**Kick-off: hand tap for refrigerant cans**

Owners and small garages top up car air conditioning from disposable cans. They need a small tap that screws onto the can, pierces its sealed top and then serves as its shut-off until it is empty. It is a low-priced accessory, so cost matters a great deal. We plan 50,000 a year.

**It must fit**
- Can: male 1/2-16 ACME boss, right hand, at least 6 mm high, with a thin metal top. Allow 200 N to pierce it.
- Hoses: the user needs a male 1/2-16 ACME outlet for some and a male 1/4 inch SAE 45 degree flare (7/16-20 UNF) for others, one at a time.

**Use**
- R134a gas at up to 15 bar, from -20 to 55 °C. Walls must bear 1.5 times that pressure without yielding.
- The joint to the can must be tight before the can is pierced.
- Shut, no bubbles at the outlet under water. Open, none from any joint.
- Open, the gas path, including the hole in the can, must nowhere be tighter than a 1.5 mm hole.
- Nobody may be able to wind the working parts out under pressure by the handle.

**Handling**
- Finger and thumb pierce and shut it with at most 40 N each.
- The handle turns inside a 40 mm circle, because engine bays are crowded.
- A rough hand puts 2 N m on the handle at either end of its travel. Nothing may break or come loose.
- The hose may pull with 100 N at the outlet without bending it permanently.
- It will be dropped 1 m onto concrete, loose or on a can, and must still work.

**Size**
- At most 75 mm from the can end to the top of the handle, in any position.
- At most 125 g complete.

Processes, materials and suppliers are open.

The designer's answer:

**1. What the brief asks of the valve**

Five cases size the tap:
- 22.5 bar in the walls (1.5 × 15)
- 200 N of thrust at the can
- 2 N m on the handle, against either stop
- 100 N at the hose end
- a 1 m drop

The sequence matters as much. The can must be sealed, then pierced, then shut by the same hand.

**2. One stem pierces and shuts**

A separate piercer and shut-off valve would be easy to understand. But a second stem, nut and handle of the sizes below add about 9 + 6 + 8 = 23 g. That takes a 110 g tap to 133 g, over the limit.

So one screwed stem carries a needle with a cone behind it. Turning clockwise drives the needle through the can and ends with the cone on its seat. Turning back opens the valve.

**3. How far the needle moves**

The stroke is seven turns of 0.75 mm, or 5.25 mm. The can gasket's face lies 5.5 mm deep, or 5.9 mm when squeezed.
- Shut, the point stands 2.9 mm beyond that face.
- Open, it lies 2.4 mm behind it, so the can is sealed before it is touched, provided the user has wound the stem back first.

Drawing the point right above the seat would clear the throat, but needs 6.2 mm more stroke. Each extra millimetre costs about three in open height: drive thread, seal bore and rise. The open tap would grow from 64 to about 83 mm. I leave the needle in the throat instead. A 2 mm needle in a 3.5 mm throat leaves π/4 × (3.5² − 2²) = 6.5 mm².

**4. Seat, thread and stops**

The stem is C45 steel with a hardened point, and the body is C360 brass. The 58° cone meets a 60° seat, so it first touches at the throat's edge and seals on a narrow ring.

The drive thread is M7 × 0.75. Its lead angle is 2.1°, so it locks itself and needs no spring. With friction at 0.15:
- Piercing takes 200 N × 0.69 mm = 0.14 N m, plus seal drag.
- Shutting at 0.8 N m gives about 580 N on the seat.
- A rough 2 N m gives about 1.45 kN. On the full seat, 3.5 to 5.5 mm across, that is 103 MPa.

The open stop is a cone on the stem that meets a matching cone under the packing nut. The stem cannot be wound out while the nut is on. At full opening 4.9 mm of drive thread is still engaged.

**5. Sealing a stem that slides**

A packed gland needs adjustment by the user. I use one 5 × 1.5 mm hydrogenated nitrile O-ring in a 5.1 mm groove, running in a 7.5 mm bore. The gap is 1.2 mm, which squeezes the cord by 20%. The ring stays in the plain bore over the whole stroke. A second ring and land take 3 mm, which at this length would leave only 1.9 mm of drive thread when open.

**6. The bar size of the body**

The can gasket needs a 13.2 mm undercut. A 14 mm hexagon would leave 0.4 mm of wall there. A 19 mm hexagon adds about 24 g to the body alone and breaks the mass limit. With 16 mm across flats and a 15.7 mm round foot the wall is 1.25 mm.

**7. A side outlet from bar stock**

The ACME outlet ends 29 mm from the valve's axis. Cut in one piece with the body, it needs stock 37 mm wide, most of which becomes chips. A forging avoids that, but needs dies and still needs every bore and thread cut. I turn a separate nipple and silver-braze it into the body.

A screwed-in nipple could turn out when the user undoes a hose. An M8 × 1 spigot also has only about half the bending section of the plain 8.4 mm neck.

The socket is 3.8 mm deep, which leaves 0.5 mm of metal before the valve chamber. Brazing anneals the brass, so I count on a yield of only 125 MPa in body and nipple.

**8. Two hose threads**

The nipple is the ACME outlet. A removable C360 adapter screws over it and carries the flare, so no second port needs a cap. The same 2 mm chloroprene gasket seals the can and the adapter. Its 12.7 mm outside is held behind the 11.15 mm thread crests.

**9. The handle**

A 33.5 mm wing handle fits the 40 mm circle. With the fingers at 13.3 mm radius, 0.8 N m takes 30 N each. At 8 mm radius it would take 50 N, over the limit. Die-cast zinc gives the shape without machining the wings.

**Making 50,000 a year**

- Body: hexagon bar turned from both ends, port milled, tumbled. Seat, drive thread and seal bore are cut from the neck end in one chucking, so, apart from the recessed chamber, the bores step down from there.
- Packing nut and adapter: turned from hexagon bar; the nut is tumbled.
- Nipple: turned from round bar, with 0.1 mm of diametral play for the filler.
- Stem: turned from rod, tumbled, hardened at the point, ground, zinc plated and passivated. The knurl is cut on the handle end.
- Handle: die cast with 2° draft, socket drilled, tumbled, plated.
- Gaskets: stamped from sheet.
- Bought: the O-ring.

**Assembly**

1. Braze the nipple into the body from a foil washer on the socket's floor. Pickle, rinse and dry before any rubber goes in.
2. Slide the oiled O-ring over a sleeve that covers the knurl, up the stem's cone and into its groove.
3. Put the packing nut on the shank. It passes neither the lands nor the handle later.
4. Press on the handle, with a fork in the stem's thread relief taking the force.
5. Put thread compound on the outside of the neck, screw the stem into the body and tighten the nut to 3.5 N m.
6. Fold a gasket past the thread into the can socket and another into the adapter.
7. Screw on the adapter. Test seat and joints with air under water.

**Check against the brief**

| Target | Verdict |
|---|---|
| Can and hose threads | Met: 1/2-16 ACME and 7/16-20 with a 45° cone. A 6 mm boss can squeeze the can gasket by 0.5 mm at most, against the 0.4 mm intended, so the margin is thin. The ±0.2 mm that ISO 2768-m allows on the 7.5 mm socket can cut the squeeze to 0.3 mm, so that depth needs a closer tolerance |
| 22.5 bar without yielding | Met: 2.25 × 13.2 / (2 × 1.25) = 12 MPa at the can undercut, against 125; no other wall comes near yield |
| Sealed before piercing | Missed unless the user first winds the stem fully back: the point is then 2.4 mm behind the squeezed gasket's face. Screwed on with the stem down, it pierces too early. The can gasket needs a moulded lip, over 2.9 − 0.4 = 2.5 mm proud, that meets the can before the point does; its hold at 15 bar is to be tested |
| No bubbles; -20 to 55 °C | To be tested |
| Path of a 1.5 mm hole | Met by size: the 2 mm needle opens at least 1.5 mm in a top up to 1 mm thick, and the throat, the tightest place inside, leaves 6.5 mm² against 1.8. Torn edges to be tested |
| Cannot be wound out | To be tested: the nut holds the stem captive, but must itself stay tight; see below |
| 40 N a finger | Met by calculation: 30 N at 0.8 N m. Tightness at that torque to be tested |
| 40 mm circle | Met: 33.5 mm |
| 2 N m at both ends | To be tested. Seat 103 MPa; knurl grip unproven |
| 100 N hose pull | To be tested. The neck sees 100 × 44.1 / 57.2 mm³ = 77 MPa against 125; the braze needs proof |
| 1 m drop | Loose: to be tested. On a full can: to be tested, as the neck can bend. With 340 g of gas, can and tap weigh about 0.55 kg and land with 5.4 J. The soft neck resists with at least (8.4³ − 3³) / 6 × 125 MPa = 11.8 N m, so it bends by at most 5.4 / 11.8 = 0.46 rad, or 26°. Over its 10 mm that is 4.2 × 0.46 / 10 = 19% stretch on average, and more at the root, against about 50% at break for annealed C360. A landing on the handle can bend the 5 mm shank as well, which has yet to be worked out. The test must show that braze, stem and can joint stay tight and the valve still turns |
| 75 mm high | Met: 58.8 mm shut, 64.1 mm open |
| 125 g | Met: about 110 g |
| Low cost | Not costed: parts, brazing and assembly must be priced at 50,000 a year |

**Weak spots**
- A can boss shorter than about 6 mm will not reach the gasket properly.
- Opening hard at 2 N m drags the nut with an estimated 1.15 N m in the loosening direction, against about 2.0 N m to undo it by friction alone. As the nut is all that keeps the stem in, it is locked with thread compound as well. The locked nut needs a test.
- The adapter gasket has no metal stop. Hand tightening is right; a spanner can crush it. This stays open until the adapter has a stop, such as a rim on the socket's floor that meets the nipple's end, inside a gasket with a wider hole.
- The soft neck starts to twist at about 8 N m, so a flare nut must be tightened against the adapter's hexagon.
- A 100 N pull across the outlet puts 5.2 N m on the can thread and can turn the tap on the can. The turn ends when the outlet points along the pull, so the lip must still seal after half a turn, 0.8 mm of lift.

The model that follows still has the flat gasket, as the lip's section has yet to be worked out. The lip must seal as soon as the can touches it, then fold flat when the can is screwed home. Folded, it must stay clear of the needle and add no more thickness than a 6 mm boss can squeeze. The missing lip and the untested nut both hold up release: escaping gas or a loose stem could hurt someone.

design.py (build123d, millimetres) builds the pieces and their assembly, and ends with product, the parts list, where each made piece names the folder of its shop programs. Its other words: bodies: what moves as one, the first standing still; joins: how the copies of a body hold; joints: a tree, each at 0 in the pose drawn; holds_by: the pair that keeps a setting, or hand, or load; stops: copies that meet at the end of a range; order: each copy with the way it comes from, and how far; show: about six seconds of the product at work; stands: false if it is held, hung or bolted down; comes_out: pulls right out; yearly: how many are made in a year; spec: the ratings, loads, sizes and flows of such a product; lead: screwed in along its way; tolerances: datums, sizes and fits that matter, by piece.

FILE: design.py
from math import ceil, copysign, cos, radians, tan

from build123d import *


# 1/2-16 ACME-2G, right hand: outside on the nipple, inside in the can inlet and the adapter
ACME_PITCH, ACME_ANGLE, ACME_FLAT = 25.4 / 16, 29, 0.58
ACME_D, ACME_ROOT = 12.7, 10.85
SOCKET_D, SOCKET_ROOT = 11.15, 12.95
# 1/4 inch SAE 45 degree flare, 7/16-20 UNF-2A: major 10.87 to 11.08, pitch diameter 10.15 to 10.25
FLARE_D, FLARE_ROOT, FLARE_PITCH, FLARE_ANGLE, FLARE_FLAT = 11, 9.46, 25.4 / 20, 60, 0.21
PILOT_D, NOSE_D, FLARE_BORE = 9, 5.6, 4.8

HEX_AF, HEX_FACE_D = 16, 15.7  # bar of body and adapter, and the circle that its corners are chamfered to
EDGE, DEBURR = 0.3, 0.2  # broken edges, outside and at holes
RELIEF_W = 1.5  # the threads of neck and nut end in a relief rather than run out
DRILL_POINT, JIG_DRILL_POINT = 140, 118

# Gasket and its sockets; the inlet seals on a can whose boss is 6 mm high or more
INLET_DEPTH, ADAPTER_DEPTH, UNDERCUT_D, UNDERCUT_W = 7.5, 9.5, 13.2, 2.5
GASKET_D, GASKET_HOLE, GASKET_T, GASKET_SQUEEZE = 12.7, 4.5, 2, 0.4

# Body, heights from the can end
BOSS_L, HEX_TOP, BODY_L = 10.5, 32, 41.5  # the neck's end lies in the nut
NECK_D, NECK_PITCH, NECK_RELIEF_D, NECK_RELIEF_Z, NECK_FLANK = 11, 1, 9.6, 33.2, 0.5  # M11 x 1
THROAT_D, SEAT_D, SEAT_Z, SEAT_ANGLE = 3.5, 5.8, 12.5, 60  # the seat is a cone that rises from the throat
CHAMBER_D, CHAMBER_Z0, CHAMBER_Z1 = 7.4, 17.5, 23.5  # the side port opens into it
DRIVE_D, DRIVE_PITCH, TURNS = 7, 0.75, 7  # M7 x 0.75, turns from shut to open
SEAL_BORE, SEAL_Z, FLOOR_ANGLE, LEAD_IN_D, LEAD_IN_ANGLE = 7.5, 30, 140, 8.5, 60
PORT_D, PORT_DEPTH, PORT_BORE, BRAZE_PLAY = 8.5, 3.8, 3, 0.1  # flat-bottomed socket in which the nipple is brazed

# Packing nut: it keeps the stem captive, and the O-ring on the stem seals
NUT_AF, NUT_L, NUT_HOLE = 14, 8.5, 5.5
NUT_CAP, NUT_RELIEF_D, BACK_SEAT_D = 2, 11.2, 7  # the open stem stops in a cone under the cap

# Nipple, heights from the body's flat
NIPPLE_D, NIPPLE_NECK_L = PORT_D - BRAZE_PLAY, 10
NIPPLE_L, NIPPLE_STEP = 21, 11

# Adapter, heights from its socket end
ADAPTER_HEX_L, COLLAR_D, COLLAR_TOP, FLARE_END, FLARE_TOP, ADAPTER_L = 13.5, 14.8, 16.5, 18.5, 27, 31

# Stem, heights from its point
SHANK_D, STEM_L, END_ANGLE = 5, 53.5, 30
TIP_D, POINT_ANGLE, NEEDLE_D, NEEDLE_L = 0.2, 40, 2, 8.1
CONE_ANGLE = SEAT_ANGLE - 2  # it seals at the throat's edge, and beds in to the whole seat under a hard hand
PLUG_D, PLUG_TOP, DRIVE_RELIEF_D, DRIVE_RELIEF_W = 5.5, 16, 5.8, 1.2
LAND_D, LAND_W, LAND_EDGE = SEAL_BORE - 0.06, 1, 0.15
RING_BORE, RING_CORD, GROOVE_D, GROOVE_W = 5, 1.5, 5.1, 2  # 20% squeeze

# Handle, heights from its underside
HUB_D, HANDLE_H, SPAN, WING_ROOT, WING_TIP = 12, 7.8, 33.5, 5, 2.8
BLEND_R, RIM_R, DRAFT = 1, 0.6, 2
GRIP_D, GRIP_L = 4.9, 5.5  # socket for the stem's knurl

# Degrees at which nut and adapter come tight, and at which the wings stand when shut
NUT_TURN, ADAPTER_TURN, HANDLE_TURN = 13, 22, 6


def rise(d0, d1, angle=90):
    """Length of a cone of that included angle between two diameters."""
    return abs(d1 - d0) / 2 / tan(radians(angle / 2))


HEX_D, NUT_D = HEX_AF / cos(radians(30)), NUT_AF / cos(radians(30))
DRIVE_CORE, NECK_CORE = DRIVE_D - DRIVE_PITCH, NECK_D - NECK_PITCH
NUT_DEPTH, NUT_FACE_D = NUT_L - NUT_CAP, NUT_AF - EDGE
PORT_Z = (BOSS_L + HEX_TOP) / 2
NOSE_Z = ADAPTER_DEPTH - GASKET_T + GASKET_SQUEEZE  # how far the nipple enters the adapter
ADAPTER_Z = NIPPLE_L - NOSE_Z
ACME_END_D = ACME_ROOT - EDGE
DRIVE_END = SEAL_Z - rise(DRIVE_D, SEAL_BORE, FLOOR_ANGLE)
SEAT_TOP = SEAT_Z + rise(THROAT_D, SEAT_D, SEAT_ANGLE)
CORE_Z = SEAT_TOP + rise(SEAT_D, DRIVE_CORE, DRILL_POINT)
STROKE = TURNS * DRIVE_PITCH
TIP_Z = SEAT_Z - NEEDLE_L - rise(NEEDLE_D, THROAT_D, CONE_ANGLE)  # shut: the cone is on its seat
CONE_TOP = NEEDLE_L + rise(NEEDLE_D, PLUG_D, CONE_ANGLE)
LANDS_TOP = BODY_L - STROKE - TIP_Z - rise(BACK_SEAT_D, LAND_D, LEAD_IN_ANGLE)  # open: the cone above the lands meets the nut
GROOVE_Z = LANDS_TOP - LAND_W - GROOVE_W
LANDS_Z = GROOVE_Z - LAND_W
DRIVE_TOP = LANDS_Z - DRIVE_RELIEF_W

# Turned outlines as (diameter, height), going up
SOCKET_MOUTH = [(UNDERCUT_D, 0), (SOCKET_D, rise(SOCKET_D, UNDERCUT_D))]
BODY_FOOT = [(HEX_FACE_D - 2 * EDGE, 0), (HEX_FACE_D, EDGE), (HEX_FACE_D, BOSS_L), (HEX_D, BOSS_L + rise(HEX_FACE_D, HEX_D))]
BODY_NECK = [(HEX_D, HEX_TOP - rise(HEX_FACE_D, HEX_D)), (HEX_FACE_D, HEX_TOP), (NECK_D, HEX_TOP),
             (NECK_D, BODY_L - rise(NECK_RELIEF_D, NECK_D)), (NECK_RELIEF_D, BODY_L)]
VALVE_BORE = [(THROAT_D, 0), (THROAT_D, SEAT_Z), (SEAT_D, SEAT_TOP), (DRIVE_CORE, CORE_Z), (DRIVE_CORE, CHAMBER_Z0),
              (CHAMBER_D, CHAMBER_Z0), (CHAMBER_D, CHAMBER_Z1), (DRIVE_D, CHAMBER_Z1), (DRIVE_D, DRIVE_END)]
NECK_BORE = [(SEAL_BORE, SEAL_Z), (SEAL_BORE, BODY_L - rise(SEAL_BORE, LEAD_IN_D, LEAD_IN_ANGLE)), (LEAD_IN_D, BODY_L)]

NUT_FOOT = [(NUT_FACE_D, 0), (NUT_D, rise(NUT_FACE_D, NUT_D, 120))]
NUT_HEAD = [(NUT_D, NUT_L - rise(NUT_FACE_D, NUT_D)), (NUT_FACE_D, NUT_L)]
NUT_BORE = [(NECK_D + 2 * EDGE, 0), (NECK_D, EDGE), (NECK_D, NUT_DEPTH - RELIEF_W),
            (NUT_RELIEF_D, NUT_DEPTH - RELIEF_W), (NUT_RELIEF_D, NUT_DEPTH)]
BACK_SEAT = [(BACK_SEAT_D, NUT_DEPTH), (NUT_HOLE, NUT_DEPTH + rise(NUT_HOLE, BACK_SEAT_D, LEAD_IN_ANGLE))]

NIPPLE_FOOT = [(NIPPLE_D - 2 * EDGE, -PORT_DEPTH), (NIPPLE_D, EDGE - PORT_DEPTH), (NIPPLE_D, NIPPLE_NECK_L),
               (ACME_END_D, NIPPLE_NECK_L), (ACME_D, NIPPLE_NECK_L + rise(ACME_END_D, ACME_D, 120))]
NIPPLE_NOSE = [(ACME_D, NIPPLE_L - rise(ACME_END_D, ACME_D)), (ACME_END_D, NIPPLE_L)]
NIPPLE_BORE = [(PORT_BORE, -PORT_DEPTH), (PORT_BORE, NIPPLE_STEP - rise(PORT_BORE, FLARE_BORE, DRILL_POINT)),
               (FLARE_BORE, NIPPLE_STEP), (FLARE_BORE, NIPPLE_L - DEBURR), (FLARE_BORE + 2 * DEBURR, NIPPLE_L)]

ADAPTER_FOOT = [(HEX_FACE_D, 0), (HEX_D, rise(HEX_FACE_D, HEX_D))]
ADAPTER_FLARE = [(HEX_D, ADAPTER_HEX_L - rise(COLLAR_D, HEX_D, 120)), (COLLAR_D, ADAPTER_HEX_L),
                 (COLLAR_D, COLLAR_TOP - EDGE), (COLLAR_D - 2 * EDGE, COLLAR_TOP), (FLARE_D, COLLAR_TOP),
                 (FLARE_D, FLARE_TOP - rise(PILOT_D, FLARE_D)), (PILOT_D, FLARE_TOP),
                 (PILOT_D, ADAPTER_L - rise(NOSE_D, PILOT_D)), (NOSE_D, ADAPTER_L)]

STEM_NEEDLE = [(TIP_D, 0), (NEEDLE_D, rise(TIP_D, NEEDLE_D, POINT_ANGLE)), (NEEDLE_D, NEEDLE_L), (PLUG_D, CONE_TOP)]
STEM_DRIVE = [(PLUG_D, PLUG_TOP), (DRIVE_D, PLUG_TOP + rise(PLUG_D, DRIVE_D)), (DRIVE_D, LANDS_Z), (LAND_D, LANDS_Z + rise(DRIVE_D, LAND_D))]
STEM_SHANK = [(LAND_D, LANDS_TOP), (SHANK_D, LANDS_TOP + rise(SHANK_D, LAND_D, LEAD_IN_ANGLE)),  # the O-ring climbs this cone
              (SHANK_D, STEM_L - rise(0, 2 * EDGE, END_ANGLE)), (SHANK_D - 2 * EDGE, STEM_L)]
GRIP = [(GRIP_D, 0), (GRIP_D, GRIP_L), (0, GRIP_L + rise(0, GRIP_D, JIG_DRILL_POINT))]


def half(outline):
    """The half section of a turned outline, closed along the axis."""
    with BuildSketch(Plane.XZ) as section:
        Polygon((0, outline[0][1]), *[(d / 2, z) for d, z in outline if d], (0, outline[-1][1]), align=None)
    return section.sketch


def groove(d, top_d, z, width, edge=0):
    """The half section of an outside groove from top_d down to d, from z upward, its edges chamfered."""
    with BuildSketch(Plane.XZ) as section:
        with Locations((d / 2, z)):
            Rectangle(top_d, width, align=Align.MIN)
        if edge:
            r = top_d / 2
            Polygon((r - edge, z), (r + edge, z - 2 * edge), (r + edge, z + width + 2 * edge), (r - edge, z + width), align=None)
    return section.sketch


def socket(depth):
    """The half section of an ACME socket, with the undercut for its gasket."""
    return half(SOCKET_MOUTH + [(SOCKET_D, depth - UNDERCUT_W), (UNDERCUT_D, depth - UNDERCUT_W), (UNDERCUT_D, depth)])


def thread_turns(root_d, crest_d, pitch, flat, angle, start, end):
    """The groove of a right-hand thread, turn by turn from the height start to past end."""
    mouth_d = crest_d + copysign(0.1, crest_d - root_d)
    mouth = flat + abs(mouth_d - root_d) * tan(radians(angle / 2))
    with BuildPart() as turn:
        with BuildSketch(Plane.XZ):
            Polygon((root_d / 2, -flat / 2), (mouth_d / 2, -mouth / 2), (mouth_d / 2, mouth / 2), (root_d / 2, flat / 2), align=None)
        with BuildLine():
            Helix(pitch, pitch, root_d / 2)
        sweep(is_frenet=True)
    return [Pos(0, 0, start + i * pitch) * turn.part for i in range(ceil((end - start) / pitch))]


def socket_turns(depth):
    return thread_turns(SOCKET_ROOT, SOCKET_D, ACME_PITCH, ACME_FLAT, ACME_ANGLE, -ACME_PITCH, depth - UNDERCUT_W + ACME_FLAT)


def make_body():
    with BuildPart() as body:
        with BuildSketch():
            RegularPolygon(HEX_AF / 2, 6, major_radius=False)
        extrude(amount=BODY_L)
        revolve(half(BODY_FOOT + BODY_NECK), mode=Mode.INTERSECT)
        revolve(groove(NECK_RELIEF_D, NECK_D, NECK_RELIEF_Z, RELIEF_W, NECK_FLANK), mode=Mode.SUBTRACT)
        revolve(half(VALVE_BORE + NECK_BORE), mode=Mode.SUBTRACT)
        with Locations(Plane((0, -HEX_AF / 2, PORT_Z), z_dir=(0, -1, 0))):  # side port
            CounterBoreHole(PORT_BORE / 2, PORT_D / 2, PORT_DEPTH, depth=HEX_AF / 2)
        revolve(socket(INLET_DEPTH), mode=Mode.SUBTRACT)
        for turn in socket_turns(INLET_DEPTH):
            add(turn, mode=Mode.SUBTRACT)
    return body.part


def make_packing_nut():
    with BuildPart() as nut:
        with BuildSketch():
            RegularPolygon(NUT_AF / 2, 6, major_radius=False)
        extrude(amount=NUT_L)
        revolve(half(NUT_FOOT + NUT_HEAD), mode=Mode.INTERSECT)
        revolve(half(NUT_BORE + BACK_SEAT), mode=Mode.SUBTRACT)
        with Locations((0, 0, NUT_L)):
            CounterSinkHole(NUT_HOLE / 2, NUT_HOLE / 2 + DEBURR, counter_sink_angle=90)
    return nut.part


def make_nipple():
    start = ADAPTER_Z - (3.5 + ADAPTER_TURN / 360) * ACME_PITCH  # its ridges lie in the adapter's grooves
    with BuildPart() as nipple:
        revolve(half(NIPPLE_FOOT + NIPPLE_NOSE))
        revolve(half(NIPPLE_BORE), mode=Mode.SUBTRACT)
        for turn in thread_turns(ACME_ROOT, ACME_D, ACME_PITCH, ACME_FLAT, ACME_ANGLE, start, NIPPLE_L + ACME_FLAT):
            add(turn, mode=Mode.SUBTRACT)
    return nipple.part


def make_adapter():
    with BuildPart() as adapter:
        with BuildSketch():
            RegularPolygon(HEX_AF / 2, 6, major_radius=False)
        extrude(amount=ADAPTER_L)
        revolve(half(ADAPTER_FOOT + ADAPTER_FLARE), mode=Mode.INTERSECT)
        with Locations((0, 0, ADAPTER_L)):
            CounterSinkHole(FLARE_BORE / 2, FLARE_BORE / 2 + DEBURR, counter_sink_angle=90)
        revolve(socket(ADAPTER_DEPTH), mode=Mode.SUBTRACT)
        flare_turns = thread_turns(FLARE_ROOT, FLARE_D, FLARE_PITCH, FLARE_FLAT, FLARE_ANGLE, FLARE_END, FLARE_TOP)
        for turn in socket_turns(ADAPTER_DEPTH) + flare_turns:
            add(turn, mode=Mode.SUBTRACT)
    return adapter.part


def make_stem():
    with BuildPart() as stem:
        revolve(half(STEM_NEEDLE + STEM_DRIVE + STEM_SHANK))
        revolve(groove(DRIVE_RELIEF_D, DRIVE_D, DRIVE_TOP, DRIVE_RELIEF_W), mode=Mode.SUBTRACT)
        revolve(groove(GROOVE_D, LAND_D, GROOVE_Z, GROOVE_W, LAND_EDGE), mode=Mode.SUBTRACT)
    return stem.part


def make_handle():
    with BuildPart() as handle:
        with BuildSketch() as plan:
            Circle(HUB_D / 2)
            with PolarLocations(0, 2):  # wings
                Polygon((0, -WING_ROOT / 2), (SPAN / 2, -WING_TIP / 2), (SPAN / 2, WING_TIP / 2), (0, WING_ROOT / 2), align=None)
            fillet(plan.vertices().filter_by(lambda v: abs(v.Y) < WING_ROOT / 2), BLEND_R)
        extrude(amount=HANDLE_H, taper=DRAFT)
        fillet(handle.faces().filter_by(Plane.XY).edges(), RIM_R)
        revolve(half(GRIP), mode=Mode.SUBTRACT)
    return handle.part


def make_gasket():
    with BuildPart() as gasket:
        with BuildSketch():
            Circle(GASKET_D / 2)
            Circle(GASKET_HOLE / 2, mode=Mode.SUBTRACT)
        extrude(amount=GASKET_T)
    return gasket.part


def make_o_ring():
    with BuildPart() as ring:
        Torus((RING_BORE + RING_CORD) / 2, RING_CORD / 2)
    return ring.part


AXIS_Z = HEX_D / 2
PORT = [PORT_Z, -HEX_AF / 2, AXIS_Z]
FLARE_Y = PORT[1] - ADAPTER_Z - ADAPTER_L

if __name__ == "__main__":
    on_body = Pos(0, 0, AXIS_Z) * Rot(0, 90, 0)
    on_stem = on_body * Pos(0, 0, TIP_Z)
    on_port = Pos(*PORT) * Rot(90, 0, 0)
    on_adapter = on_port * Pos(0, 0, ADAPTER_Z) * Rot(0, 0, ADAPTER_TURN)
    gasket = make_gasket()
    assembly = Compound(children=[
        on_body * make_body(),  # Body-1
        on_body * Pos(0, 0, BODY_L - NUT_DEPTH) * Rot(0, 0, NUT_TURN) * make_packing_nut(),  # Packing nut-1
        on_stem * make_stem(),  # Stem-1
        on_stem * Pos(0, 0, STEM_L - GRIP_L) * Rot(0, 0, 90 + HANDLE_TURN) * make_handle(),  # Handle-1
        on_stem * Pos(0, 0, GROOVE_Z + GROOVE_W / 2) * make_o_ring(),  # O-ring-1
        on_port * make_nipple(),  # Nipple-1
        on_adapter * make_adapter(),  # Adapter-1
        on_body * Pos(0, 0, INLET_DEPTH - GASKET_T) * gasket,  # Gasket-1
        on_adapter * Pos(0, 0, ADAPTER_DEPTH - GASKET_T) * gasket,  # Gasket-2
    ])


def thread(male, d, pitch, z0, z1):
    return {"male": male, "d": d, "pitch": pitch, "from": [0, 0, z0], "to": [0, 0, z1]}


BRASS = {"material": "brass C360", "finish": "brass"}
OPEN, BAR = 360 * TURNS, 15
product = {
    "name": "Refrigerant can tap valve with flare adapter",
    "yearly": 50000,
    "pieces": {
        "Body": {"folder": "body", **BRASS, "threads": [
            thread(True, NECK_D, NECK_PITCH, NECK_RELIEF_Z + RELIEF_W, BODY_L),
            thread(False, DRIVE_D, DRIVE_PITCH, CHAMBER_Z1, DRIVE_END)]},
        "Packing nut": {"folder": "packing_nut", **BRASS, "threads": [thread(False, NECK_D, NECK_PITCH, 0, NUT_DEPTH - RELIEF_W)]},
        "Nipple": {"folder": "nipple", **BRASS, "finish": "#dcae78 brass"},  # bare, pinker from the flame and the pickle
        "Adapter": {"folder": "adapter", **BRASS},
        "Stem": {"folder": "stem", "material": "steel C45", "finish": "#c8b480 zinc steel",  # yellow passivated
                 "threads": [thread(True, DRIVE_D, DRIVE_PITCH, PLUG_TOP, DRIVE_TOP)]},
        "Handle": {"folder": "handle", "material": "zinc", "finish": "#d2cdaa zinc"},  # yellow passivated
        "Gasket": {"folder": "gasket", "material": "rubber CR", "finish": "black rubber"},
        "O-ring": {"bought": f"ORING {RING_BORE}x{RING_CORD}", "material": "rubber NBR", "finish": "black rubber"},  # hydrogenated (HNBR)
    },
    "bodies": {"valve": ["Body-1"], "needle": ["Stem-1", "Handle-1", "O-ring-1"], "adapter": ["Adapter-1", "Gasket-2"]},
    "joins": [["Handle-1", "Stem-1", "press"],  # on a straight knurl, which is cut but not drawn
              ["Nipple-1", "Body-1", "solder"]],  # silver-brazed by torch, from a foil washer on the socket's floor out to a hairline seam
    "joints": [
        {"name": "spindle", "type": "screw", "on": "valve", "moves": "needle", "at": [SEAT_Z, 0, AXIS_Z], "axis": [1, 0, 0],
         "pitch": DRIVE_PITCH, "range": [0, OPEN], "holds_by": ["O-ring-1", "Body-1"]},  # and by its self-locking thread
        {"name": "adapter", "type": "screw", "on": "valve", "moves": "adapter", "at": PORT, "axis": [0, -1, 0],
         "pitch": ACME_PITCH, "range": [0, 360 * ceil(NOSE_Z / ACME_PITCH)], "comes_out": True,
         "holds_by": ["Gasket-2", "Nipple-1"]}],
    "stops": [{"joint": "spindle", "at": 0, "between": ["Stem-1", "Body-1"]},
              {"joint": "spindle", "at": OPEN, "between": ["Stem-1", "Packing nut-1"]}],
    "order": [
        {"put": ["Body-1"]},
        {"put": ["Nipple-1"], "from": [0, -1, 0], "travel": 10},  # brazed, then pickled, rinsed and dried before any rubber goes in
        {"group": "needle", "steps": [
            {"put": ["Stem-1"]},
            {"put": ["O-ring-1"], "from": [1, 0, 0], "travel": 30},  # oiled, over a thin sleeve that covers the knurl
            {"put": ["Packing nut-1"], "from": [1, 0, 0], "travel": 30},  # loose on the shank for now
            {"put": ["Handle-1"], "from": [1, 0, 0], "travel": 10}]},  # a fork in the thread's relief backs the stem
        {"put": ["@needle"], "from": [1, 0, 0], "travel": 45},  # the stem is screwed in, then the nut tightened to 3.5 N m on thread compound
        {"put": ["Gasket-1"], "from": [-1, 0, 0], "travel": 15},  # both gaskets are folded past the thread
        {"group": "adapter", "steps": [{"put": ["Adapter-1"]}, {"put": ["Gasket-2"], "from": [0, 1, 0], "travel": 15}]},
        {"put": ["@adapter"], "from": [0, -1, 0], "travel": 10, "lead": ACME_PITCH, "at": PORT},
    ],
    "show": [{"move": {"spindle": OPEN}, "seconds": 3}, {"move": {"spindle": 0}, "seconds": 3}],
    "stands": False,  # held in the hand, screwed onto a can that presses the inlet gasket
    "tolerances": {  # seal bore, O-ring groove and its lands
        "Body": {"general": "ISO 2768-mK", "features": [{"at": [0, 0, NECK_RELIEF_Z], "d": SEAL_BORE, "size": "H8", "ra": 0.4}]},
        "Stem": {"general": "ISO 2768-mK", "features": [
            {"at": [GROOVE_D / 2, 0, GROOVE_Z + GROOVE_W / 2], "size": [-0.02, 0.02], "ra": 0.8},
            *[{"at": [LAND_D / 2, 0, z - LAND_W / 2], "size": "h9"} for z in (GROOVE_Z, LANDS_TOP)]]}},

    "spec": {
        "size": [60, None, None], "grams": 110, "celsius": [-20, 55], "use": "held", "drop_mm": 1000,
        "loads": [{"in": "Body-1", "bar": BAR}, {"joint": "spindle", "newton_metres": 2},  # a hand's full torque
                  {"on": "Adapter-1", "newtons": 100, "at": [PORT_Z, FLARE_Y, AXIS_Z]},  # a pull on the hose
                  {"on": "Stem-1", "newtons": 200, "way": [1, 0, 0], "at": [TIP_Z, 0, AXIS_Z]}],  # piercing
        "flows": [{"of": "refrigerant gas R134a", "bar": BAR, "bore": 2, "open": {"spindle": OPEN}, "shut": {"spindle": 0},
                   "in": [2, 0, AXIS_Z], "out": [PORT_Z, FLARE_Y + 2, AXIS_Z]}],
    },
}
